Laboratories and small production lines that grow films from vapour need a refillable bubbler for liquid organometallic precursors. Carrier gas enters, bubbles through the liquid and leaves loaded with vapour. Each of the two gas connections has its own hand valve on the vessel, so that the vessel can be shut, taken off the line and stored.

Many of these liquids burn in air, and traces of air spoil the rest. Nothing may leak or permeate in during months of storage. The user opens the vessel in a glovebox, pours in the charge, and later rinses and dries the inside, so there must be no pockets that hold old liquid. In use it stands in an existing heated well, with flexible gas lines coming from above. The lines are pumped out before use, and the vessel may run below atmospheric pressure.

| Need | Target or limit |
|---|---|
| Yearly volume | 200 |
| Cost to make | aim €800 |
| Charge | 20 mL |
| Vapour outlet above still liquid | 10 mm or more |
| Liquid left below the gas entry | 4 mL at most |
| Opening for filling and cleaning | 30 mm or more |
| Heated well (given) | 40 mm bore, 40 mm deep, flat floor |
| Space, valves open | 80 x 140 mm, 150 mm high |
| Mass, empty | 1.3 kg at most |
| Gas lines (given) | compression fittings for 6.35 x 1.24 mm tube, 7/16-20 nuts |
| Vessel pressure | vacuum to 1.5 bar gauge |
| Line pressure on a shut valve, regulator failed | 60 bar |
| Flow area, valves open | that of a 3 mm hole or more |
| Hand torque to shut | 1.5 N m at most |
| Valve life | 10,000 openings |
| Helium leak rate | under 1e-8 mbar L/s |
| Bake-out, complete | 100 °C |

# The design

The air limit settles the seals first. Rubber lets air permeate through it over months, so every seal to the outside has to be metal: welds where nothing needs opening, a crushed metal gasket where it does, and a metal bellows at each moving stem.

**An opening that fits the space**

The vessel must open 30 mm wide. Knife-edge vacuum flanges with copper gaskets are a standard I can buy gaskets and bolts for. CF16 opens only about 16 mm. CF63 is about 114 mm across, against 80 mm of room, and two of its flanges would weigh about 2 kg. CF40 is 69.9 mm across, 71.4 mm over the bolt washers, and passes a 34.8 mm bore. Its six 1/4-28 bolts close the faces to 0.1 mm. The knife tips, each 0.65 mm under its face, then stand 1.4 mm apart and bite 0.3 mm into each side of the 2 mm copper.

**A cup for the well**

Stock 38.1 x 1.65 mm tube drops into the 40 mm well. The cup hangs 52 mm below its flange. The flange nuts reach down to 46.4 mm above the cup's underside, so they clear the 40 mm well.

Boring the cup and flange from one bar would start with about 2 kg of steel and leave 0.35 kg. A deep-drawn cup needs press tools, which 200 a year at an €800 aim would hardly repay. I weld three pieces of 304L: a turned flange, sawn tube and a turned floor. The low-carbon grade keeps its corrosion resistance beside the welds. The floor is a shallow dish whose 1.65 mm rim butts on the tube, so the weld goes right through and leaves no crevice. At 1.5 bar the 1.6 mm floor sees at most 1.24 x 0.15 x (17.4/1.6)² = 22 MPa.

With 20 mL in, the liquid stands about 23 mm above the underside. The outlet tube's mouth is at 42.8 mm, so about 20 mm stay free. The dip tube ends 3 mm over the floor, which leaves 951 mm² x 3 mm = 2.9 mL below it.

**Where the knobs go**

Upright valve stems over the two tubes would be the obvious layout. But 6.35 mm tubes inside a 34.8 mm bore can stand at most 28 mm apart, so two 35 mm knobs would collide, and they would sit where the gas lines come down. I lay the stems flat, back to back, with the knobs pointing outwards. The port axes are then 20.6 mm apart and the knob rims hang beyond the flange's edge, so the valves can sit low. Both valves are the same valve, one turned half round, which gives 400 like valves a year. An arrow engraved in the lid shows the direction of flow.

Bolting valves to the lid would add a gasket per valve. Instead each body's lower boss passes through the lid and is welded from below. Both valves have the seat towards the liquid, so the bellows stay out of it while the vessel is shut.

**A stem that seals without packing**

Packing wears and leaks. A flat metal diaphragm small enough for this block moves only a few tenths of a millimetre. The drillings are 3.8 mm, 11.3 mm² each. A 90 degree cone lifted 1.6 mm from a 4 mm seat edge opens π x 3.2 x 1.13 = 11.4 mm², so a 1.6 mm stroke matches them. That calls for a bellows: 316L, two plies of 0.1 mm, 9.4 mm outside and 23.5 mm long, hydroformed.

A line at 60 bar pushes on the bellows' mean area, 48 mm², with 290 N. The spring adds 19 N, and I estimate up to about 106 N from the bellows. Under vacuum the atmosphere pushes the stem shut with 5 N. The spring still gives 11.6 N when open, and the bellows, stretched when shut, helps to lift.

The knob runs on a 9/16-24 thread on the bonnet. With a friction of 0.15, its lever is 1.058/2π + 0.15 x 6.8/0.87 = 1.34 mm, so 415 N needs 0.56 N m. At 1.5 N m the stem gets about 1,100 N, which leaves some 700 N on the seat. The thread's lead angle is 1.4 degrees, so it holds its setting.

The stem ends in a dome that presses on a hardened steel pad in the knob. Contact stays near the axis, so little torque reaches the bellows and the stem needs no key. With well-greased threads 1.5 N m can give nearly 1,600 N. A knob floor 2 mm thick under the pad would then come close to yield by estimate, and if it gave way the valve would not stay shut. The floor is therefore 3 mm thick, which cuts the stress to (2/3)² = 0.44 of that. The tip is hardened 17-4PH, because a 316L tip on a 316L seat would gall. The seat is cut at 120 degrees, so the cone touches only its inner edge.

Two stops protect the bellows on opening. A shoulder on the stem meets the bellows ring after 1.6 mm. The knob travels 0.3 mm further until two dog-point screws in its hub meet the rim of a groove in that ring. The knob cannot run off, and its torque stays out of the bellows.

**Making and joining**

Bodies are milled from 316L, their bosses and bores turned, and their seats lapped. Bonnets, rings, stems and tips are turned. Small tubes are 316L instrument tube, cut square. Knobs are turned 6061, anodised green, and carry polyester labels that should stand the bake. Springs are coiled; thrust pads and labels are laser-cut, the inlet's labels after printing. I buy the gasket, bolts, washers, nuts, tube nuts, ferrules, shims, clips and dog screws.

The order keeps each weld in reach:
1. Roll the stem's lip over its tip, then weld the bellows to stem and ring.
2. Weld port tube and bonnet to the body, slide in the stem and weld the ring.
3. Set both valves in the lid, weld the bosses from below, tack the bodies together, then weld in the outlet and dip tubes.
4. After the heat, glue pads and labels into the knobs, the printed label into the inlet's, then fit springs, washers, clips, knobs and dog screws.
5. Weld and clean the cup, lay in the gasket and bolt the lid.
6. Slide on the tube nuts and swage the ferrules. The 20 mm of bare port tube lets each nut drop back 7 mm.

**Check against the brief**

- Charge, outlet and remainder: met, with 20 mL, about 20 mm against 10 and 2.9 mL against 4. I would allow 25 mL at most, which leaves 14 mm under the outlet.
- Opening: met, 34.8 mm against 30.
- No pockets that hold old liquid: missed. Thin gaps and the valve chambers keep some until the vessel is baked.
- Well: met, 0.95 mm clear all round, nuts 6.4 mm above it.
- Space: met, 71.4 x 124.8 mm with both valves open, 129.1 mm high, in 80 x 140 x 150 mm.
- Mass: met, about 1.1 kg against 1.3.
- Gas lines: met, 6.35 x 1.24 mm tube with 7/16-20 nuts.
- Vessel pressure: met. The floor sees 22 MPa, the cup's wall 0.15 x 17.4/1.65 = 1.6 MPa, and vacuum loads both less; 304L yields at about 170 MPa.
- 60 bar on a shut valve: to be tested. The bonnet's thinnest wall, at its outer end, sees 6 x 5.25/1.15 = 27 MPa. The bellows is the tight spot, at an estimated 270 MPa against 345 allowed.
- Flow area: met. The narrowest place, where the upper drilling enters the chamber, keeps at least 9 mm² against 7.1.
- Torque: 0.56 N m before seat load; tightness at 1.5 N m to be tested.
- Life, leak rate and bake-out: to be tested. I expect the bellows to outlast 10,000 openings, but their fatigue stress has to be worked out.
- Months of storage: to be tested, with air outside both shut seats.
- Volume: 200 a year suits stock tube and machining, but the hours for welding and testing aren't counted yet; the bellows need a forming die.
- Cost: not costed. Stock tube, bar and one valve used twice serve it; parts, welding and tests have to be priced against €800.

Some weak spots stay open. The cup itself is for 2 bar, so a valve opened onto a 60 bar line would overload it; the line needs its own relief at 2 bar or less, and I have to ask the buyer whether it has one. Nothing stops liquid rising in the dip tube if the user opens the inlet before the outlet, or leaves it open when the carrier gas is turned off. It could reach the pumped-out gas line and burn when that is undone, so the inlet knob's label says: open last, shut first, carrier gas on both times. A label can't stop a slip, so a check valve or liquid trap for the inlet line has to be worked out before release. Thin gaps remain above the liquid, 0.25 mm beside the gasket and 0.025 mm in the tube sockets, and each valve's chamber dips 3 mm below its seat, so after rinsing the vessel has to be baked dry. The brief allows no such pockets, and with the stems lying flat I see no cheap cure, so I would ask the buyer: is a bake after each rinse acceptable? If not, a valve chamber that drains and joints without gaps have to be worked out. The welded valves cannot be repaired.

The model that follows still has these pockets. No bubbler should be released until the buyer has accepted the bake or the pockets are gone.

design.py (build123d, millimetres) builds the pieces and their assembly, and ends with product, the parts list, where each made piece names the folder of its shop programs. Its other words: bodies: what moves as one, the first standing still; joins: how the copies of a body hold; joints: a tree, each at 0 in the pose drawn; holds_by: the pair that keeps a setting, or hand, or load; stops: copies that meet at the end of a range; followers: pushed along until they touch; springs: their two ends; order: each copy with the way it comes from, and how far; show: about six seconds of the product at work; yearly: how many are made in a year; spec: the ratings, loads, sizes and flows of such a product; fills: oil, gas, sand, potting or vacuum in a vessel, not drawn.

FILE: design.py
"""Valved bubbler for a liquid precursor: a welded cup, a CF40 lid and two bellows valves."""
from math import cos, pi, radians, sin, sqrt, tan

from build123d import *


# CF40 flange, ISO 3669; depths are from the sealing face
FLANGE_D, FLANGE_T, FLANGE_EDGE = 69.9, 12.7, 0.4
BOLTS, BOLT_CIRCLE, BOLT_HOLE, BOLT_HOLE_MOUTH = 6, 58.7, 6.7, 7.2
RECESS_D, RECESS_DEPTH = 48.3, 1.2
KNIFE_D, KNIFE_DEPTH, KNIFE_ANGLE, KNIFE_BACK_ANGLE = 41.9, 0.65, 20, 30
KNIFE_ROOT_R = 0.75  # at the wall, clear of the gasket
FLOOR_D = KNIFE_D - 2 * (RECESS_DEPTH - KNIFE_DEPTH) * tan(radians(KNIFE_BACK_ANGLE))
WALL_DEPTH = KNIFE_DEPTH + (RECESS_D - KNIFE_D) / 2 * tan(radians(KNIFE_ANGLE))
LEAK_W, LEAK_DEPTH = 1.5, 1.2
RIM_GROOVE_R, RIM_GROOVE_DEPTH = 0.5, 0.3
FLANGE_GAP = 0.1  # between the faces, with the bolts tight
GASKET_D, GASKET_BORE, GASKET_T = 48.1, 36.8, 2  # CF40 gasket

# Cup
CUP_D, CUP_H = 38.1, 52  # height below the flange
CUP_WALL = 1.65  # stock 1.5 in tube
CUP_BORE = CUP_D - 2 * CUP_WALL
CUP_SOCKET_D, CUP_SOCKET_DEPTH = 38.3, 7.5
BOTTOM_H, BOTTOM_R = 3, 2.5
BOTTOM_T, BOTTOM_FILLET = 1.6, 1  # dished, so that its rim butts flush on the tube
CUP_TUBE_LEN = CUP_H + CUP_SOCKET_DEPTH - BOTTOM_H

# Valve body: z runs along the stem from the back face, y along the ports
BLOCK, BLOCK_LEN, PORT_AT = 20.6, 17.7, 10.3
BOSS_D, BOSS_END, BOSS_TIP_D, BOSS_TAPER, BOSS_FILLET = 9.5, 20, 7.5, 1.4, 0.5
VALVE_RISE, BOSS_PROUD = 11.6, 2  # the stem above the lid; the lower boss's tip under the lid's recess
LOWER_BOSS_END = VALVE_RISE + FLANGE_T - RECESS_DEPTH + BOSS_PROUD
FOOT_D = 13  # stands on the lid
BEAD_D, BEAD_H, BEAD_R = 20.4, 3, 6
TACK_W, TACK_DEPTH, TACK_ANGLE = 0.9, 1.5, 30  # bevel for the tack weld between the bodies; its bead is left off
SOCKET_D, SOCKET_DEPTH = 6.4, 6  # for 1/4 in tube
CHAMBER_D, SEAT_AT = 10.5, 11
SEAT_D, SEAT_LIP_D, SEAT_ANGLE, SEAT_DEPTH = 4, 4.6, 120, 6.5  # wider than the tip's cone, which meets its inner edge
SEAT_EDGE_AT = SEAT_AT - (SEAT_LIP_D - SEAT_D) / 2 / tan(radians(SEAT_ANGLE / 2))
PASSAGE_D, PASSAGE_ANGLE, SEAT_PASSAGE, CHAMBER_PASSAGE = 3.8, 11, 19, 10
PORT_SIDES = [(-1, LOWER_BOSS_END, SEAT_PASSAGE), (1, BOSS_END, CHAMBER_PASSAGE)]  # under the seat; into the chamber
POINT_SLOPE = 1 / tan(radians(118 / 2))  # of a twist drill's point

# Butt welds at both ends of the bonnet; each melts through the wall and its short pilot
PILOT_H, PILOT_PLAY, PILOT_SEAT_D = 0.4, 0.04, 12.8
ROOT_D, ROOT_LEN = 11.1, 1.4  # room for the root bead, to each side of the seam at the body

# Bonnet: z runs from the body's front face
THREAD_D, THREAD_PITCH = 14.29, 1.058  # 9/16-24 UNEF
NECK_D, NECK_FROM, NECK_TO, THREAD_EDGE = 12.9, 13, 16, 0.7
PANEL_FROM, PANEL_TURNS, PANEL_DEPTH, PANEL_ROOT = 4.6, 9, 0.65, 0.15  # the open thread for a panel nut
NOSE_D, NOSE_LEN = 12.8, 0.8

# Stem, tip, bellows and spring
STROKE = 1.6
HEAD_AF, HEAD_D, HEAD_LEN, HEAD_EDGE = 9.5, 10.4, 2.5, 0.3
STEM_D, PIN_D, DOME_R, THRUST_LAND = 5.8, 5, 12, 1.3
TIP_D, TIP_NOSE_D, TIP_FLANGE_D, TIP_FLANGE_T = 5.2, 2.4, 6, 2.5  # 90 degree cone
STAKE_D, STAKE_BORE, STAKE_MOUTH, STAKE_T = 7, 6.1, 5.3, 0.45  # lip rolled over the tip's flange
BELLOWS_D, BELLOWS_BORE, PLY, PLIES, FOLDS = 9.4, 6.3, 0.1, 2, 21
LIP_T, LIP_GROOVE_D, LIP_GROOVE_W = 0.4, 8.2, 1.1  # on stem and ring, for the edge welds of the bellows' end flanges
SPIGOT_D, SPIGOT_H = 6.2, 1  # on stem and ring, centre the bellows by its bore
RING_BORE, RING_CUP_D, RING_FLANGE_T = 5.2, 7.8, 0.8
STOP_GROOVE_D, STOP_RIM_T = 9.4, 1.2  # the knob's set screws run in the ring's groove
COLLAR_BORE, COLLAR_H = 10.6, 1.4  # backs the groove's rim, round the spring's washer
SPRING_D, SPRING_WIRE, SPRING_COILS, SPRING_FREE = 7.4, 0.9, 4.5, 12
SEAT_WASHER_D, SEAT_WASHER_BORE, SEAT_WASHER_T = 10, 5.06, 0.5  # DIN 988
CLIP_D, CLIP_GROOVE_D, CLIP_T, CLIP_GROOVE_W = 9, 4, 0.7, 0.75  # DIN 6799

# Knob: z runs from the hub's mouth
KNOB_D, KNOB_LEN, RIM_FROM, RIM_TO = 35, 23, 13.4, 20.2  # leaves a 3 mm floor under the thrust pad
KNURL_ROOT_D, KNURL_STARTS, KNURL_LEAD, KNURL_ROWS = 34.3, 72, 150, 5
KNURL_FROM = (RIM_FROM + RIM_TO - (KNURL_ROWS - 1) * KNURL_LEAD / KNURL_STARTS / 2) / 2
HUB_D, HUB_EDGE, HUB_FILLET, FACE_D = 22.2, 0.8, 2, 27.6
LABEL_D, LABEL_T, LABEL_SEAT_D, LABEL_SEAT_DEPTH = 26, 0.3, 26.6, 0.7
KNOB_THREAD_LEN, KNOB_BORE, KNOB_DEPTH = 7.8, 13.2, 17.4
PAD_D, PAD_T, PAD_SEAT_D, PAD_SEAT_AT = 6, 1.2, 6.2, 19.3  # the stem's dome pivots on it
SET_D, SET_PITCH, SET_LEN, SET_DOG_D, SET_DOG_LEN = 4, 0.7, 4, 2.8, 1.6  # DIN 922
SET_HEAD_D, SET_HEAD_H, SET_SLOT_W, SET_SLOT_DEPTH = 5.5, 2.4, 0.8, 1.2
SET_SEAT_D, SET_SEAT_R = 6, 10.6  # spot faces for the heads
OPEN_SPARE, SHUT_SPARE = 0.3, 1  # the knob's free travel past each end of the stroke

# Places along the stem, from the body's back face, with the valve shut
KNOB_AT = 37.5
STEM_AT = 15  # the head runs beyond the upper passage
BONNET_AT = BLOCK_LEN + BEAD_H
THRUST_AT = KNOB_AT + PAD_SEAT_AT - PAD_T
CLIP_AT = THRUST_AT - THRUST_LAND - CLIP_T
SEAT_WASHER_AT = CLIP_AT - SEAT_WASHER_T
COLLAR_AT = SEAT_WASHER_AT - SHUT_SPARE
RING_END, STOP_AT = COLLAR_AT + COLLAR_H, COLLAR_AT - STOP_RIM_T
SET_AT = STOP_AT - OPEN_SPARE - STROKE - SET_DOG_D / 2
SPRING_AT = SET_AT - SET_DOG_D / 2 - SHUT_SPARE  # and the start of the ring's groove
BONNET_END = SPRING_AT - RING_FLANGE_T
RING_AT = BONNET_END - PILOT_H - LIP_GROOVE_W - LIP_T
BELLOWS_AT = STEM_AT + HEAD_LEN + LIP_GROOVE_W + LIP_T
LABEL_AT = KNOB_AT + KNOB_LEN - LABEL_SEAT_DEPTH
BONNET_LEN, RING_LEN, STEM_LEN = BONNET_END - BLOCK_LEN, RING_END - RING_AT, THRUST_AT - STEM_AT
BELLOWS_LEN, SPRING_LEN = RING_AT - BELLOWS_AT, SEAT_WASHER_AT - SPRING_AT
THREAD_END = BONNET_LEN - NOSE_LEN
RING_FLOOR = SPRING_AT - RING_AT
STEM_LIP, RING_FLANGE = BELLOWS_AT - STEM_AT, BONNET_END - RING_AT
SHANK_END = RING_AT - SPIGOT_H - STROKE - STEM_AT  # this shoulder meets the ring when the valve is open
DOME_FROM = STEM_LEN - DOME_R + sqrt(DOME_R ** 2 - PIN_D ** 2 / 4)
STAKE_LEN = TIP_FLANGE_T + STAKE_T * (STAKE_D ** 2 - STAKE_MOUTH ** 2) / (STAKE_D ** 2 - STAKE_BORE ** 2)  # before rolling
TIP_LEN = STEM_AT - SEAT_EDGE_AT + (SEAT_D - TIP_NOSE_D) / 2
OPEN_TURN = 360 * (STROKE + OPEN_SPARE) / THREAD_PITCH

# Turned outlines, as (diameter, z)
ROOT_SLOPE = (ROOT_D - CHAMBER_D) / 2
CHAMBER = [(PILOT_SEAT_D, BONNET_AT), (PILOT_SEAT_D, BONNET_AT - PILOT_H), (ROOT_D, BONNET_AT - PILOT_H),
           (ROOT_D, BONNET_AT - ROOT_LEN + ROOT_SLOPE), (CHAMBER_D, BONNET_AT - ROOT_LEN), (CHAMBER_D, SEAT_AT)]
RING_BACK = [(SPIGOT_D, -SPIGOT_H), (SPIGOT_D, 0), (BELLOWS_D, 0), (BELLOWS_D, RING_FLANGE - PILOT_H),
             (CHAMBER_D - PILOT_PLAY, RING_FLANGE - PILOT_H), (CHAMBER_D - PILOT_PLAY, RING_FLANGE), (NOSE_D, RING_FLANGE)]
SHANK = [(STEM_D, SHANK_END), (STEM_D, STEM_LIP + SPIGOT_H + SPIGOT_D - STEM_D), (SPIGOT_D, STEM_LIP + SPIGOT_H), (SPIGOT_D, STEM_LIP),
         (BELLOWS_D, STEM_LIP), (BELLOWS_D, HEAD_LEN), (HEAD_D - 2 * HEAD_EDGE, HEAD_LEN), (HEAD_D, HEAD_LEN - HEAD_EDGE)]

# Lid and tubes
PORT_RISE = 40  # tube ends above the stems
BOSS_HOLE_D, BOSS_HOLE_MOUTH = 9.6, 10.8
ARROW_X, ARROW_LEN, ARROW_BARB, ARROW_ANGLE = 16, 16, 5, 30  # engraved in the lid's top, from inlet to outlet
ARROW_W, ARROW_DEPTH = 1.5, 0.3
TUBE_D, TUBE_WALL = 6.35, 1.24  # 1/4 x 0.049 in tube
OUTLET_DROP = 22  # below the lid's face
DIP_GAP = 3  # over the cup's floor

# Heights above the floor
FLANGE_Z = CUP_H + FLANGE_T
LID_Z = FLANGE_Z + FLANGE_GAP
LID_TOP = LID_Z + FLANGE_T
VALVE_Z = LID_TOP + VALVE_RISE
PORT_Z = VALVE_Z + PORT_RISE
UPPER_SOCKET, LOWER_SOCKET = BOSS_END - SOCKET_DEPTH, LOWER_BOSS_END - SOCKET_DEPTH  # their floors, from the stem
PORT_TUBE_LEN = PORT_RISE - UPPER_SOCKET
OUTLET_TUBE_LEN = VALVE_Z - LOWER_SOCKET - LID_Z + OUTLET_DROP
DIP_TUBE_LEN = VALVE_Z - LOWER_SOCKET - BOTTOM_T - DIP_GAP

# Bought: 1/4-28 UNF flange bolts, and the nut (7/16-20 UNF) and ferrules of a 1/4 in compression fitting
BOLT_D, BOLT_PITCH, BOLT_LEN = 6.35, 0.907, 31.75  # the usual CF40 set, flush with its nut
BOLT_HEAD_H, BOLT_AF, BOLT_COLLAR_D, BOLT_COLLAR_H = 6.35, 6.35, 9.5, 2
WASHER_D, WASHER_BORE, WASHER_T = 12.7, 6.7, 0.8
NUT_AF, NUT_H = 11.1, 5.6
TUBE_NUT_AF, TUBE_NUT_H, TUBE_NUT_NECK_D, TUBE_NUT_NECK_H = 14.3, 12.7, 13.8, 3
TUBE_NUT_THREAD, TUBE_NUT_PITCH, TUBE_NUT_BORE, TUBE_NUT_FLOOR = 11.11, 1.27, 6.5, 2.4
FERRULE_D, FERRULE_NOSE_D, FERRULE_CONE, FERRULE_LEN, FERRULE_SETBACK = 9.3, 6.8, 4.4, 5.4, 3.1
BACK_FERRULE_LEN, BACK_NOSE_D, BACK_NOSE_LEN = 2, 8, 0.8
FERRULE_AT = PORT_RISE - FERRULE_SETBACK - FERRULE_LEN
TUBE_NUT_SLIDE = FERRULE_AT - BACK_FERRULE_LEN - BOSS_END - TUBE_NUT_FLOOR

ON_BASE = (Align.CENTER, Align.CENTER, Align.MIN)
HANGING = (Align.CENTER, Align.CENTER, Align.MAX)
SET_PLACES = [Location(Plane((x * SET_SEAT_R, y * SET_SEAT_R, SET_AT - KNOB_AT), z_dir=(x, y, 0))) for x, y in ((-1, 0), (0, -1))]
ARROW_TIP = (ARROW_X, -ARROW_LEN / 2)
ARROW_TAILS = [(ARROW_X + length * sin(radians(angle)), length * cos(radians(angle)) - ARROW_LEN / 2)
               for length, angle in ((ARROW_LEN, 0), (ARROW_BARB, ARROW_ANGLE), (ARROW_BARB, -ARROW_ANGLE))]


def corners(sketch, radius):
    """The corners of a half section that lie at this radius, lowest first."""
    return sketch.vertices().filter_by(lambda v: abs(v.X - radius) < 1e-6).sort_by(Axis.Y)


def sleeve(outside, bore, length):
    with BuildPart() as part:
        with BuildSketch():
            Circle(outside / 2)
            Circle(bore / 2, mode=Mode.SUBTRACT)
        extrude(amount=length)
    return part.part


def turned(*outline):
    """The solid that a closed outline of points (diameter, z) sweeps round the z axis."""
    with BuildPart() as part:
        with BuildSketch(Plane.XZ):
            Polygon(*[(d / 2, z) for d, z in outline], align=None)
        revolve(axis=Axis.Z)
    return part.part


def drill(d, depth):
    """What a twist drill takes away, from z = 0 down."""
    return turned((0, 0), (0, -depth - d / 2 * POINT_SLOPE), (d, -depth), (d, 0))


def hexagon(across_flats, height):
    """A nut's outside, with its corners chamfered."""
    with BuildPart() as part:
        with BuildSketch(Plane.XZ) as section:
            Rectangle(0.57 * across_flats, height, align=Align.MIN)
            chamfer(corners(section, 0.57 * across_flats), 0.06 * across_flats)
        revolve(axis=Axis.Z)
        with BuildSketch():
            RegularPolygon(across_flats / 2, 6, major_radius=False)
        extrude(amount=height, mode=Mode.INTERSECT)
    return part.part


def cf40_blank():
    """CF40 flange, ISO 3669, with its sealing face on z = 0, looking up."""
    with BuildPart() as flange:
        with BuildSketch(Plane.XZ) as section:
            Polygon((0, -FLANGE_T), (FLANGE_D / 2, -FLANGE_T), (FLANGE_D / 2, 0), (RECESS_D / 2, 0),
                    (RECESS_D / 2, -WALL_DEPTH), (KNIFE_D / 2, -KNIFE_DEPTH),
                    (FLOOR_D / 2, -RECESS_DEPTH), (0, -RECESS_DEPTH), align=None)
            chamfer(corners(section, FLANGE_D / 2), FLANGE_EDGE)
            fillet(corners(section, RECESS_D / 2)[0], KNIFE_ROOT_R)
            with Locations((FLANGE_D / 2 + RIM_GROOVE_R - RIM_GROOVE_DEPTH, -FLANGE_T / 2)):
                Circle(RIM_GROOVE_R, mode=Mode.SUBTRACT)
        revolve(axis=Axis.Z)
        with PolarLocations(BOLT_CIRCLE / 2, BOLTS):
            CounterSinkHole(BOLT_HOLE / 2, BOLT_HOLE_MOUTH / 2, counter_sink_angle=90)
        with BuildSketch():  # two leak-check grooves
            Rectangle(LEAK_W, FLANGE_D + LEAK_W)
            Circle(RECESS_D / 2 - LEAK_W / 2, mode=Mode.SUBTRACT)
        extrude(amount=-LEAK_DEPTH, mode=Mode.SUBTRACT)
    return flange.part


def make_cup_flange():
    with BuildPart() as flange:
        add(cf40_blank())
        Hole(CUP_BORE / 2)
        with Locations((0, 0, -FLANGE_T)):
            Cylinder(CUP_SOCKET_D / 2, CUP_SOCKET_DEPTH, align=ON_BASE, mode=Mode.SUBTRACT)
    return flange.part


def make_lid():
    with BuildPart() as lid:
        add(cf40_blank())
        with Locations(*[Location((0, y, -FLANGE_T), (180, 0, 0)) for y in (PORT_AT, -PORT_AT)]):
            CounterSinkHole(BOSS_HOLE_D / 2, BOSS_HOLE_MOUTH / 2, counter_sink_angle=90)
        with BuildSketch(Plane.XY.offset(-FLANGE_T)):
            for tail in ARROW_TAILS:
                SlotCenterPoint((Vector(ARROW_TIP) + Vector(tail)) / 2, tail, ARROW_W)
        extrude(amount=ARROW_DEPTH, mode=Mode.SUBTRACT)
    return lid.part


def make_cup_tube():
    return sleeve(CUP_D, CUP_BORE, CUP_TUBE_LEN)


def make_cup_bottom():
    with BuildPart() as bottom:
        with BuildSketch(Plane.XZ) as section:
            Polygon((0, 0), (CUP_D / 2, 0), (CUP_D / 2, BOTTOM_H), (CUP_BORE / 2, BOTTOM_H),
                    (CUP_BORE / 2, BOTTOM_T), (0, BOTTOM_T), align=None)
            fillet(corners(section, CUP_D / 2)[0], BOTTOM_R)
            fillet(corners(section, CUP_BORE / 2)[0], BOTTOM_FILLET)
        revolve(axis=Axis.Z)
    return bottom.part


def make_dip_tube():
    return sleeve(TUBE_D, TUBE_D - 2 * TUBE_WALL, DIP_TUBE_LEN)


def make_outlet_tube():
    return sleeve(TUBE_D, TUBE_D - 2 * TUBE_WALL, OUTLET_TUBE_LEN)


def make_port_tube():
    """Its free end goes into a 1/4 in compression fitting."""
    return sleeve(TUBE_D, TUBE_D - 2 * TUBE_WALL, PORT_TUBE_LEN)


def make_valve_body():
    with BuildPart() as body:
        Box(BLOCK, BLOCK, BLOCK_LEN, align=ON_BASE)
        with BuildSketch(Plane.XY.offset(PORT_AT)):  # a boss with a tube socket at each port
            for side, end, _ in PORT_SIDES:
                Polygon(*[(d / 2, side * y) for d, y in (
                    (0, 0), (BOSS_D, 0), (BOSS_D, end - BOSS_TAPER), (BOSS_TIP_D, end),
                    (SOCKET_D, end), (SOCKET_D, end - SOCKET_DEPTH), (0, end - SOCKET_DEPTH))][::side], align=None)
            Rectangle(FOOT_D / 2, VALVE_RISE, align=(Align.MIN, Align.MAX))
        revolve(axis=Axis((0, 0, PORT_AT), (0, 1, 0)))
        roots = body.edges().filter_by(GeomType.CIRCLE).filter_by_position(Axis.Y, -VALVE_RISE - 1, BLOCK / 2 + 1)
        fillet(roots.filter_by(lambda edge: edge.radius < FOOT_D / 2 - 1), BOSS_FILLET)
        with BuildSketch(Plane.XZ):  # weld neck
            with BuildLine():
                RadiusArc((BEAD_D / 2, BLOCK_LEN), (THREAD_D / 2, BONNET_AT), -BEAD_R)
                Polyline((THREAD_D / 2, BONNET_AT), (0, BONNET_AT), (0, BLOCK_LEN), (BEAD_D / 2, BLOCK_LEN))
            make_face()
        revolve(axis=Axis.Z)
        add(turned((0, BONNET_AT), *CHAMBER, (SEAT_LIP_D, SEAT_AT), (SEAT_D, SEAT_EDGE_AT), (0, SEAT_EDGE_AT)), mode=Mode.SUBTRACT)
        with Locations((0, 0, SEAT_AT)):
            add(drill(SEAT_D, SEAT_DEPTH), mode=Mode.SUBTRACT)
        for side, end, depth in PORT_SIDES:
            with Locations(Location((0, side * (end - SOCKET_DEPTH), PORT_AT), (-side * 90 - PASSAGE_ANGLE, 0, 0))):
                with Locations((0, 0, 1)):
                    add(drill(PASSAGE_D, depth + 1), mode=Mode.SUBTRACT)
        with BuildSketch():
            with GridLocations(BLOCK, 0, 2, 1):
                SlotCenterPoint((0, BLOCK / 4), (0, 0), 2 * TACK_W)
        extrude(amount=TACK_DEPTH, taper=TACK_ANGLE, mode=Mode.SUBTRACT)
    return body.part


def panel_groove():
    """One turn of the bonnet's open thread."""
    root, depth = THREAD_D / 2 - PANEL_DEPTH, PANEL_DEPTH + 0.05
    mouth = PANEL_ROOT / 2 + depth * tan(radians(30))
    with BuildPart() as groove:
        with BuildLine():
            Helix(THREAD_PITCH, THREAD_PITCH, root)
        with BuildSketch(Plane.XZ):
            Polygon((root, PANEL_ROOT / 2), (root, -PANEL_ROOT / 2), (root + depth, -mouth), (root + depth, mouth), align=None)
        sweep(is_frenet=True)
    return groove.part


def make_bonnet():
    with BuildPart() as bonnet:
        add(turned((ROOT_D, BEAD_H - PILOT_H), (PILOT_SEAT_D - PILOT_PLAY, BEAD_H - PILOT_H), (PILOT_SEAT_D - PILOT_PLAY, BEAD_H),
                   (THREAD_D, BEAD_H), (THREAD_D, NECK_FROM - THREAD_EDGE), (NECK_D, NECK_FROM), (NECK_D, NECK_TO),
                   (THREAD_D, NECK_TO + THREAD_EDGE), (THREAD_D, THREAD_END - THREAD_EDGE), (NOSE_D, THREAD_END),
                   (NOSE_D, BONNET_LEN), (CHAMBER_D, BONNET_LEN), (CHAMBER_D, BEAD_H + ROOT_LEN), (ROOT_D, BEAD_H + ROOT_LEN - ROOT_SLOPE)))
        with Locations(*[(0, 0, PANEL_FROM + turn * THREAD_PITCH) for turn in range(PANEL_TURNS)]):
            add(panel_groove(), mode=Mode.SUBTRACT)
    return bonnet.part


def make_stem(rolled=True):
    with BuildPart() as stem:
        add(turned((0, 0), (HEAD_D - 2 * HEAD_EDGE, 0), (HEAD_D, HEAD_EDGE), *SHANK[::-1],
                   (PIN_D, SHANK_END), (PIN_D, DOME_FROM), (0, DOME_FROM)))
        with BuildSketch(Plane.XZ):
            with BuildLine():
                RadiusArc((PIN_D / 2, DOME_FROM), (0, STEM_LEN), -DOME_R)
                Polyline((0, STEM_LEN), (0, DOME_FROM), (PIN_D / 2, DOME_FROM))
            make_face()
        revolve(axis=Axis.Z)
        with BuildSketch():  # the head's corners guide, its flats vent the room round the bellows
            RegularPolygon(HEAD_AF / 2, 6, major_radius=False)
        extrude(amount=STEM_LEN + 1, mode=Mode.INTERSECT)
        add(sleeve(STAKE_D, STAKE_BORE, TIP_FLANGE_T if rolled else STAKE_LEN), rotation=(180, 0, 0))
        if rolled:
            with Locations((0, 0, -TIP_FLANGE_T - STAKE_T)):
                add(sleeve(STAKE_D, STAKE_MOUTH, STAKE_T))
        with Locations((0, 0, HEAD_LEN)):
            add(sleeve(HEAD_D, LIP_GROOVE_D, LIP_GROOVE_W), mode=Mode.SUBTRACT)
        with Locations((0, 0, CLIP_AT + CLIP_T - CLIP_GROOVE_W - STEM_AT)):
            add(sleeve(STEM_D, CLIP_GROOVE_D, CLIP_GROOVE_W), mode=Mode.SUBTRACT)
    return stem.part


def make_stem_tip():
    with BuildPart() as tip:
        Cylinder(TIP_D / 2, TIP_LEN, align=HANGING)
        chamfer(tip.edges().sort_by(Axis.Z)[0], (TIP_D - TIP_NOSE_D) / 2)
        Cylinder(TIP_FLANGE_D / 2, TIP_FLANGE_T, align=HANGING)
    return tip.part


def make_bellows():
    """The room of its folds; each end is a flat flange at a crest."""
    return sleeve(BELLOWS_D, BELLOWS_BORE, BELLOWS_LEN)


def make_bellows_ring():
    with BuildPart() as ring:
        add(turned((0, -SPIGOT_H), *RING_BACK, (NOSE_D, RING_LEN), (0, RING_LEN)))
        with Locations((0, 0, LIP_T)):
            add(sleeve(THREAD_D, LIP_GROOVE_D, LIP_GROOVE_W), mode=Mode.SUBTRACT)
        with Locations((0, 0, RING_FLOOR)):
            add(sleeve(THREAD_D, STOP_GROOVE_D, STOP_AT - SPRING_AT), mode=Mode.SUBTRACT)
        with Locations((0, 0, RING_LEN)):  # seats the spring and guides the stem
            CounterBoreHole(RING_BORE / 2, RING_CUP_D / 2, RING_LEN - RING_FLOOR)
            Hole(COLLAR_BORE / 2, COLLAR_H)
    return ring.part


def make_spring():
    return sleeve(SPRING_D, SPRING_D - 2 * SPRING_WIRE, SPRING_LEN)


def diamond():
    """One point of the knob's knurl."""
    wide, long, sunk = 0.48 * pi * KNURL_ROOT_D / KNURL_STARTS, 0.48 * KNURL_LEAD / KNURL_STARTS, 0.02
    with BuildPart() as point:
        with BuildSketch(Plane.XY.offset(KNURL_ROOT_D / 2 - sunk)):
            Polygon((long, 0), (0, wide), (-long, 0), (0, -wide), align=None)
        extrude(amount=(KNOB_D - KNURL_ROOT_D) / 2 + sunk, taper=40)
    return point.part


def make_knob():
    with BuildPart() as knob:
        with BuildSketch(Plane.XZ) as section:
            Polygon((0, 0), (HUB_D / 2, 0), (HUB_D / 2, RIM_FROM), (KNURL_ROOT_D / 2, RIM_FROM),
                    (KNURL_ROOT_D / 2, RIM_TO), (FACE_D / 2, KNOB_LEN), (0, KNOB_LEN), align=None)
            fillet(corners(section, HUB_D / 2)[1], HUB_FILLET)
            chamfer(corners(section, HUB_D / 2)[0], HUB_EDGE)
        revolve(axis=Axis.Z)
        with Locations((0, 0, KNOB_LEN)):
            Hole(LABEL_SEAT_D / 2, LABEL_SEAT_DEPTH)
        Hole(THREAD_D / 2, KNOB_THREAD_LEN)
        Cylinder(KNOB_BORE / 2, KNOB_DEPTH, align=ON_BASE, mode=Mode.SUBTRACT)
        Cylinder(PAD_SEAT_D / 2, PAD_SEAT_AT, align=ON_BASE, mode=Mode.SUBTRACT)
        with Locations(*SET_PLACES):
            Cylinder(SET_D / 2, SET_SEAT_R, align=HANGING, mode=Mode.SUBTRACT)
            Cylinder(SET_SEAT_D / 2, KNOB_D, align=ON_BASE, mode=Mode.SUBTRACT)
        with Locations(*[Pos(0, 0, KNURL_FROM + row * KNURL_LEAD / KNURL_STARTS / 2) * Rot(0, 0, row * 180 / KNURL_STARTS)
                         for row in range(KNURL_ROWS)]):
            with PolarLocations(0, KNURL_STARTS):
                add(diamond(), rotation=(0, 90, 0))
    return knob.part


def make_thrust_pad():
    with BuildPart() as pad:
        Cylinder(PAD_D / 2, PAD_T, align=ON_BASE)
    return pad.part


def make_label():
    with BuildPart() as label:
        Cylinder(LABEL_D / 2, LABEL_T, align=ON_BASE)
    return label.part


def make_gasket():
    bite = FLANGE_GAP / 2 + KNIFE_DEPTH
    with BuildPart() as gasket:
        with BuildSketch(Plane.XZ):
            with Locations((GASKET_BORE / 2, 0)):
                Rectangle((GASKET_D - GASKET_BORE) / 2, GASKET_T / 2, align=Align.MIN)
            Polygon((KNIFE_D / 2, bite), (RECESS_D / 2, FLANGE_GAP / 2 + WALL_DEPTH),
                    (FLOOR_D / 2, FLANGE_GAP / 2 + RECESS_DEPTH), align=None, mode=Mode.SUBTRACT)
            mirror(about=Plane.XZ)
        revolve(axis=Axis.Z)
    return gasket.part


def make_bolt():
    with BuildPart() as bolt:
        with BuildSketch():  # twelve points
            for turn in (0, 30):
                RegularPolygon(BOLT_AF / 2, 6, major_radius=False, rotation=turn)
        extrude(amount=BOLT_HEAD_H)
        with BuildSketch(Plane.XZ):
            Polygon((0, -BOLT_LEN), (BOLT_D / 2, -BOLT_LEN), (BOLT_D / 2, 0), (BOLT_COLLAR_D / 2, 0),
                    (BOLT_COLLAR_D / 2, BOLT_COLLAR_H), (0, 2 * BOLT_COLLAR_H), align=None)
        revolve(axis=Axis.Z)
    return bolt.part


def make_washer():
    return sleeve(WASHER_D, WASHER_BORE, WASHER_T)


def make_nut():
    with BuildPart() as nut:
        add(hexagon(NUT_AF, NUT_H))
        Hole(BOLT_D / 2)
    return nut.part


def make_tube_nut():
    with BuildPart() as nut:
        Cylinder(TUBE_NUT_NECK_D / 2, TUBE_NUT_NECK_H, align=ON_BASE)
        chamfer(nut.edges().sort_by(Axis.Z)[0], 0.5)
        with Locations((0, 0, TUBE_NUT_NECK_H)):
            add(hexagon(TUBE_NUT_AF, TUBE_NUT_H - TUBE_NUT_NECK_H))
        with Locations((0, 0, TUBE_NUT_H)):
            CounterBoreHole(TUBE_NUT_BORE / 2, TUBE_NUT_THREAD / 2, TUBE_NUT_H - TUBE_NUT_FLOOR)
    return nut.part


def make_front_ferrule():
    with BuildPart() as ferrule:
        with BuildSketch(Plane.XZ):
            Polygon((BACK_NOSE_D / 2, 0), (FERRULE_D / 2, 0), (FERRULE_D / 2, FERRULE_LEN - FERRULE_CONE),
                    (FERRULE_NOSE_D / 2, FERRULE_LEN), (TUBE_D / 2, FERRULE_LEN), (TUBE_D / 2, BACK_NOSE_LEN), align=None)
        revolve(axis=Axis.Z)
    return ferrule.part


def make_back_ferrule():
    with BuildPart() as ferrule:
        with BuildSketch(Plane.XZ):
            Polygon((TUBE_D / 2, -BACK_FERRULE_LEN), (FERRULE_D / 2, -BACK_FERRULE_LEN), (FERRULE_D / 2, -BACK_NOSE_LEN),
                    (BACK_NOSE_D / 2, -BACK_NOSE_LEN), (BACK_NOSE_D / 2, 0), (TUBE_D / 2, BACK_NOSE_LEN), align=None)
        revolve(axis=Axis.Z)
    return ferrule.part


def make_spring_washer():
    return sleeve(SEAT_WASHER_D, SEAT_WASHER_BORE, SEAT_WASHER_T)


def make_clip():
    with BuildPart() as clip:
        add(sleeve(CLIP_D, CLIP_GROOVE_D, CLIP_T))
        Box(CLIP_D, 0.85 * CLIP_GROOVE_D, CLIP_T, align=(Align.MIN, Align.CENTER, Align.MIN), mode=Mode.SUBTRACT)
    return clip.part


def make_set_screw():
    with BuildPart() as screw:
        Cylinder(SET_HEAD_D / 2, SET_HEAD_H, align=ON_BASE)
        chamfer(screw.edges().sort_by(Axis.Z)[-1], SET_PITCH / 2)
        Cylinder(SET_D / 2, SET_LEN, align=HANGING)
        Cylinder(SET_DOG_D / 2, SET_LEN + SET_DOG_LEN, align=HANGING)
        with Locations((0, 0, SET_HEAD_H)):
            Box(SET_HEAD_D + 1, SET_SLOT_W, SET_SLOT_DEPTH, align=HANGING, mode=Mode.SUBTRACT)
    return screw.part


# Copy 1 of each valve piece (on -y) is the inlet and copy 2 the outlet
VALVES = [Pos(0, 0, VALVE_Z) * Rot(0, 0, turn) * Rot(90, 0, 0) for turn in (0, 180)]
KNOBS = [at * Pos(0, 0, KNOB_AT) for at in VALVES]
PORTS = [Pos(0, y, VALVE_Z) for y in (-PORT_AT, PORT_AT)]
BOLT_PLACES = PolarLocations(BOLT_CIRCLE / 2, BOLTS).locations

if __name__ == "__main__":
    knob = make_knob()
    assembly = Compound(children=[
        Pos(0, 0, 0) * make_cup_bottom(),  # Cup bottom-1
        Pos(0, 0, BOTTOM_H) * make_cup_tube(),  # Cup tube-1
        Pos(0, 0, FLANGE_Z) * make_cup_flange(),  # Cup flange-1
        Pos(0, 0, FLANGE_Z + FLANGE_GAP / 2) * make_gasket(),  # Gasket-1
        Pos(0, 0, LID_Z) * Rot(180, 0, 0) * make_lid(),  # Lid-1
        *[at * Pos(0, 0, LID_TOP) * make_washer() for at in BOLT_PLACES],  # Washer
        *[at * Pos(0, 0, LID_TOP + WASHER_T) * make_bolt() for at in BOLT_PLACES],  # Bolt
        *[at * Pos(0, 0, CUP_H - NUT_H) * Rot(0, 0, 30) * make_nut() for at in BOLT_PLACES],  # Nut
        PORTS[0] * Pos(0, 0, -LOWER_SOCKET - DIP_TUBE_LEN) * make_dip_tube(),  # Dip tube-1
        PORTS[1] * Pos(0, 0, -LOWER_SOCKET - OUTLET_TUBE_LEN) * make_outlet_tube(),  # Outlet tube-1
        *[at * Pos(0, 0, UPPER_SOCKET) * make_port_tube() for at in PORTS],  # Port tube
        *[at * Pos(0, 0, BOSS_END) * Rot(0, 0, 10) * make_tube_nut() for at in PORTS],  # Tube nut
        *[at * Pos(0, 0, FERRULE_AT) * make_back_ferrule() for at in PORTS],  # Back ferrule
        *[at * Pos(0, 0, FERRULE_AT) * make_front_ferrule() for at in PORTS],  # Front ferrule
        *[at * make_valve_body() for at in VALVES],  # Valve body
        *[at * Pos(0, 0, BLOCK_LEN) * make_bonnet() for at in VALVES],  # Bonnet
        *[at * Pos(0, 0, STEM_AT) * make_stem() for at in VALVES],  # Stem
        *[at * Pos(0, 0, STEM_AT) * make_stem_tip() for at in VALVES],  # Stem tip
        *[at * Pos(0, 0, BELLOWS_AT) * make_bellows() for at in VALVES],  # Bellows
        *[at * Pos(0, 0, RING_AT) * make_bellows_ring() for at in VALVES],  # Bellows ring
        *[at * Pos(0, 0, SPRING_AT) * make_spring() for at in VALVES],  # Spring
        *[at * Pos(0, 0, SEAT_WASHER_AT) * make_spring_washer() for at in VALVES],  # Spring washer
        *[at * Pos(0, 0, CLIP_AT) * make_clip() for at in VALVES],  # Clip
        *[at * knob for at in KNOBS],  # Knob
        *[at * Pos(0, 0, THRUST_AT) * make_thrust_pad() for at in VALVES],  # Thrust pad
        *[at * seat * make_set_screw() for at in KNOBS for seat in SET_PLACES],  # Set screw
        *[at * Pos(0, 0, LABEL_AT) * make_label() for at in VALVES],  # Label
    ])

# Each valve: its copies' number, its name, the way of its stem along y, its tube in the cup
SIDES = [(1, "inlet", -1, "Dip tube-1"), (2, "outlet", 1, "Outlet tube-1")]
UP, DOWN = [0, 0, 1], [0, 0, -1]
WETTED = ["Cup bottom-1", "Cup tube-1", "Cup flange-1", "Gasket-1", "Lid-1", "Dip tube-1", "Outlet tube-1",
          *[f"{piece}-{n}" for n in (1, 2)
            for piece in ("Port tube", "Valve body", "Bonnet", "Stem", "Stem tip", "Bellows", "Bellows ring")]]


def made(folder, material, finish="stainless steel", **more):
    return {"folder": folder, "material": material, "finish": finish, **more}


def stainless(name, grade, **more):
    return {"bought": name, "material": f"stainless steel {grade}", "finish": "stainless steel", **more}


def thread(male, d, pitch, start, end):
    return [{"male": male, "d": d, "pitch": pitch, "from": [0, 0, start], "to": [0, 0, end]}]


def put(copies, way, travel):
    return {"put": copies.split(", "), "from": way, "travel": travel}


def six(name):
    return ", ".join(f"{name}-{k + 1}" for k in range(BOLTS))


def set_screws(n):
    return [f"Set screw-{2 * n - 1}", f"Set screw-{2 * n}"]


def valve_steps(n, name, s, _):
    out, back = [0, s, 0], [0, -s, 0]
    return [
        {"group": f"{name} cartridge", "steps": [
            {"put": [f"Stem-{n}"]}, put(f"Stem tip-{n}", back, 10), put(f"Bellows-{n}", out, 45), put(f"Bellows ring-{n}", out, 20)]},
        {"group": f"{name} valve", "steps": [
            {"put": [f"Valve body-{n}"]}, put(f"Port tube-{n}", UP, 10), put(f"Bonnet-{n}", out, 10),
            put(f"@{name} cartridge", out, 40)]}]


def knob_steps(n, name, s, _):
    out = [0, s, 0]
    return [put(f"Spring-{n}", out, 15), put(f"Spring washer-{n}", out, 10), put(f"Clip-{n}", [s, 0, 0], 10),
            put(f"@{name} handle", out, 25), *[put(screw, way, 8) for screw, way in zip(set_screws(n), ([s, 0, 0], DOWN))]]


def handle_group(n, name, s, _):
    return {"group": f"{name} handle", "steps": [
        {"put": [f"Knob-{n}"]}, put(f"Thrust pad-{n}", [0, -s, 0], 25), put(f"Label-{n}", [0, s, 0], 5)]}


product = {
    "name": "Valved precursor bubbler, CF40",
    "yearly": 200,
    "pieces": {
        "Cup bottom": made("cup_bottom", "stainless steel 304L"),
        "Cup tube": made("cup_tube", "stainless steel 304L"),
        "Cup flange": made("cup_flange", "stainless steel 304L"),
        "Lid": made("lid", "stainless steel 304L"),
        "Dip tube": made("dip_tube", "stainless steel 316L"),
        "Outlet tube": made("outlet_tube", "stainless steel 316L"),
        "Port tube": made("port_tube", "stainless steel 316L"),
        "Valve body": made("valve_body", "stainless steel 316L"),
        "Bonnet": made("bonnet", "stainless steel 316L", threads=thread(True, THREAD_D, THREAD_PITCH, NECK_TO, THREAD_END)),
        "Stem": made("stem", "stainless steel 316L", set=True),  # cold-drawn, so stronger than the annealed grade
        "Stem tip": made("stem_tip", "stainless steel 17-4PH"),
        "Bellows": made("bellows", "stainless steel 316L"),
        "Bellows ring": made("bellows_ring", "stainless steel 316L"),
        "Spring": made("spring", "stainless steel 304"),
        "Knob": made("knob", "aluminium 6061-T6", "dark green anodised aluminium", threads=thread(False, THREAD_D, THREAD_PITCH, 0, KNOB_THREAD_LEN)),
        "Thrust pad": made("thrust_pad", "spring steel", "blackened steel"),
        # the inlet's label is printed "Open last, shut first, carrier gas on both times"; the print is left off
        "Label": made("label", "PET", "#e6dab0 plastic"),
        "Gasket": {"bought": "CF copper gasket CF40", "material": "copper OFHC", "finish": "copper", "grams": 14},
        "Bolt": stainless("twelve-point flange bolt 1/4-28 x 1.25 in", 304,  # fitted with anti-seize paste
                          threads=thread(True, BOLT_D, BOLT_PITCH, -BOLT_LEN, -10)),
        "Washer": stainless("flat washer 1/4 in, 12.7 x 0.8", 304),
        "Nut": stainless("hex nut 1/4-28", 304, threads=thread(False, BOLT_D, BOLT_PITCH, 0, NUT_H)),
        "Tube nut": stainless("compression fitting nut for 1/4 in tube, 7/16-20", 316,  # its thread is silver plated
                              threads=thread(False, TUBE_NUT_THREAD, TUBE_NUT_PITCH, TUBE_NUT_FLOOR, TUBE_NUT_H)),
        "Front ferrule": stainless("compression fitting front ferrule for 1/4 in tube", 316),
        "Back ferrule": stainless("compression fitting back ferrule for 1/4 in tube", 316),
        "Spring washer": stainless("shim ring 5 x 10 x 0.5, A2, DIN 988", 304),
        "Clip": stainless("DIN6799 4", 420),
        "Set screw": {"bought": "slotted dog point screw with small head DIN 922 M4 x 4 x 1.6, 45H", "material": "alloy steel 42CrMo4",
                      "finish": "blackened steel", "threads": thread(True, SET_D, SET_PITCH, -SET_LEN, 0)},
    },
    "bodies": {
        "vessel": ["Cup tube-1"],
        **{f"{name} knob": [f"Knob-{n}", f"Thrust pad-{n}", f"Label-{n}", *set_screws(n)] for n, name, *_ in SIDES},
        **{f"{name} stem": [f"Stem-{n}", f"Stem tip-{n}", f"Spring washer-{n}", f"Clip-{n}"] for n, name, *_ in SIDES},
        **{f"{name} nut": [f"Tube nut-{n}"] for n, name, *_ in SIDES},
    },
    # TIG welds with argon backing: the butt seams right through, each boss to its tube and to the lid with filler, the bodies' backs tacked
    # Laser welds: each end flange of the bellows to its lip, edge to edge, and the ring right through to the bonnet's bore
    "joins": [["Cup tube-1", "Cup bottom-1", "weld"], ["Cup tube-1", "Cup flange-1", "weld"],
              ["Valve body-1", "Valve body-2", "weld"], *[join for n, _, _, lower_tube in SIDES for join in (
        [f"Stem-{n}", f"Stem tip-{n}", "stake"], [f"Bellows ring-{n}", f"Bonnet-{n}", "weld"],
        [f"Bellows-{n}", f"Bellows ring-{n}", "weld"],
        [f"Bonnet-{n}", f"Valve body-{n}", "weld"], [f"Port tube-{n}", f"Valve body-{n}", "weld"],
        [f"Valve body-{n}", "Lid-1", "weld"], [lower_tube, f"Valve body-{n}", "weld"],
        [f"Front ferrule-{n}", f"Port tube-{n}", "crimp"], [f"Back ferrule-{n}", f"Port tube-{n}", "crimp"],  # swaged
        [f"Thrust pad-{n}", f"Knob-{n}", "glue"], [f"Label-{n}", f"Knob-{n}", "glue"])]],
    "joints": [joint for n, name, s, _ in SIDES for joint in (
        {"name": name, "type": "screw", "on": "vessel", "moves": f"{name} knob", "at": [0, s * KNOB_AT, VALVE_Z],
         "axis": [0, s, 0], "pitch": THREAD_PITCH, "range": [0, OPEN_TURN]},  # greased; the fine thread locks itself
        {"name": f"{name} lift", "type": "slide", "on": "vessel", "moves": f"{name} stem", "at": [0, s * STEM_AT, VALVE_Z],
         "axis": [0, s, 0], "range": [0, STROKE]},
        # the nut drops back until it is screwed onto the gas line's fitting
        {"name": f"{name} coupling", "type": "turn-slide", "on": "vessel", "moves": f"{name} nut",
         "at": [0, s * PORT_AT, VALVE_Z + BOSS_END], "axis": UP, "range": [0, TUBE_NUT_SLIDE], "holds_by": "hand"})],
    "followers": [{"joint": f"{name} lift", "between": [f"Stem-{n}", f"Thrust pad-{n}"], "toward": 1} for n, name, *_ in SIDES],
    "stops": [stop for n, name, *_ in SIDES for stop in (
        {"joint": f"{name} lift", "at": 0, "between": [f"Stem tip-{n}", f"Valve body-{n}"]},
        {"joint": f"{name} lift", "at": STROKE, "between": [f"Stem-{n}", f"Bellows ring-{n}"]},
        {"joint": name, "at": OPEN_TURN, "between": [set_screws(n)[0], f"Bellows ring-{n}"]})],
    "springs": [spring for n, name, s, _ in SIDES for spring in (
        {"copy": f"Spring-{n}", "from": ["vessel", [0, s * SPRING_AT, VALVE_Z]],
         "to": [f"{name} stem", [0, s * SEAT_WASHER_AT, VALVE_Z]]},
        {"copy": f"Bellows-{n}", "from": [f"{name} stem", [0, s * BELLOWS_AT, VALVE_Z]],
         "to": ["vessel", [0, s * RING_AT, VALVE_Z]]})],
    "order": [
        *valve_steps(*SIDES[0]), *valve_steps(*SIDES[1]), handle_group(*SIDES[0]), handle_group(*SIDES[1]),
        {"group": "head", "steps": [{"put": ["Lid-1"]}, put("@inlet valve", UP, 20), put("@outlet valve", UP, 45),
                                    put("Outlet tube-1", DOWN, 10), put("Dip tube-1", DOWN, 10),
                                    *knob_steps(*SIDES[0]), *knob_steps(*SIDES[1])]},
        {"put": ["Cup flange-1"]}, put("Cup tube-1", DOWN, 15), put("Cup bottom-1", DOWN, 10),
        put("Gasket-1", UP, 10), put("@head", UP, 70),
        put(six("Washer"), UP, 10), put(six("Bolt"), UP, 35), put(six("Nut"), DOWN, 10),
        put("Tube nut-1, Tube nut-2", UP, 25), put("Back ferrule-1, Back ferrule-2", UP, 15),
        put("Front ferrule-1, Front ferrule-2", UP, 15)],
    # the outlet opens first and shuts last
    "show": [{"move": {"outlet": OPEN_TURN}, "seconds": 1.5}, {"move": {"inlet": OPEN_TURN}, "seconds": 1.5},
             {"move": {"inlet": 0}, "seconds": 1.5}, {"move": {"outlet": 0}, "seconds": 1.5}],
    "fills": [{"in": "Cup tube-1", "of": "nitrogen", "litres": 0.06}],  # as shipped; 25 mL of precursor at most, which stay 14 under the outlet
    "spec": {
        "size": [71.4, 121, PORT_Z], "grams": 1100, "bar": 2, "mbar": 1e-6, "bake_c": 120, "range_c": [-20, 80], "watts": 0,
        "mates": [["Cup flange-1", "CF40 flange", [0, 0, FLANGE_Z], UP], ["Lid-1", "CF40 flange", [0, 0, LID_Z], DOWN],
                  ["Gasket-1", "CF40 gasket"],
                  *[[f"Port tube-{n}", "tube 6.35", [0, s * PORT_AT, PORT_Z], UP] for n, _, s, _ in SIDES]],
        "vacuum": WETTED, "wetted": WETTED, "meets": ["organometallic liquid", "nitrogen", "argon", "hydrogen"],
        "flows": [{"of": "nitrogen", "bar": 2, "in": [0, -PORT_AT, PORT_Z - 1], "out": [0, PORT_AT, PORT_Z - 1], "bore": 3.5,
                   "open": {"inlet": OPEN_TURN, "outlet": OPEN_TURN}, "shut": {"inlet": 0, "outlet": 0}}],
        # 69 bar is the rating of a valve alone; the vessel takes 2
        "loads": [{"in": "Cup tube-1", "bar": 2}, *[load for n, name, *_ in SIDES for load in (
            {"in": f"Valve body-{n}", "bar": 69}, {"joint": name, "newton_metres": 1.5})]],
        # 69 bar on the bellows' mean area pushes back with 335 N
        "work": [{"drive": name, "by": "hand", "out": f"{name} lift", "travel": STROKE, "newtons": 335} for _, name, *_ in SIDES],
    },
}
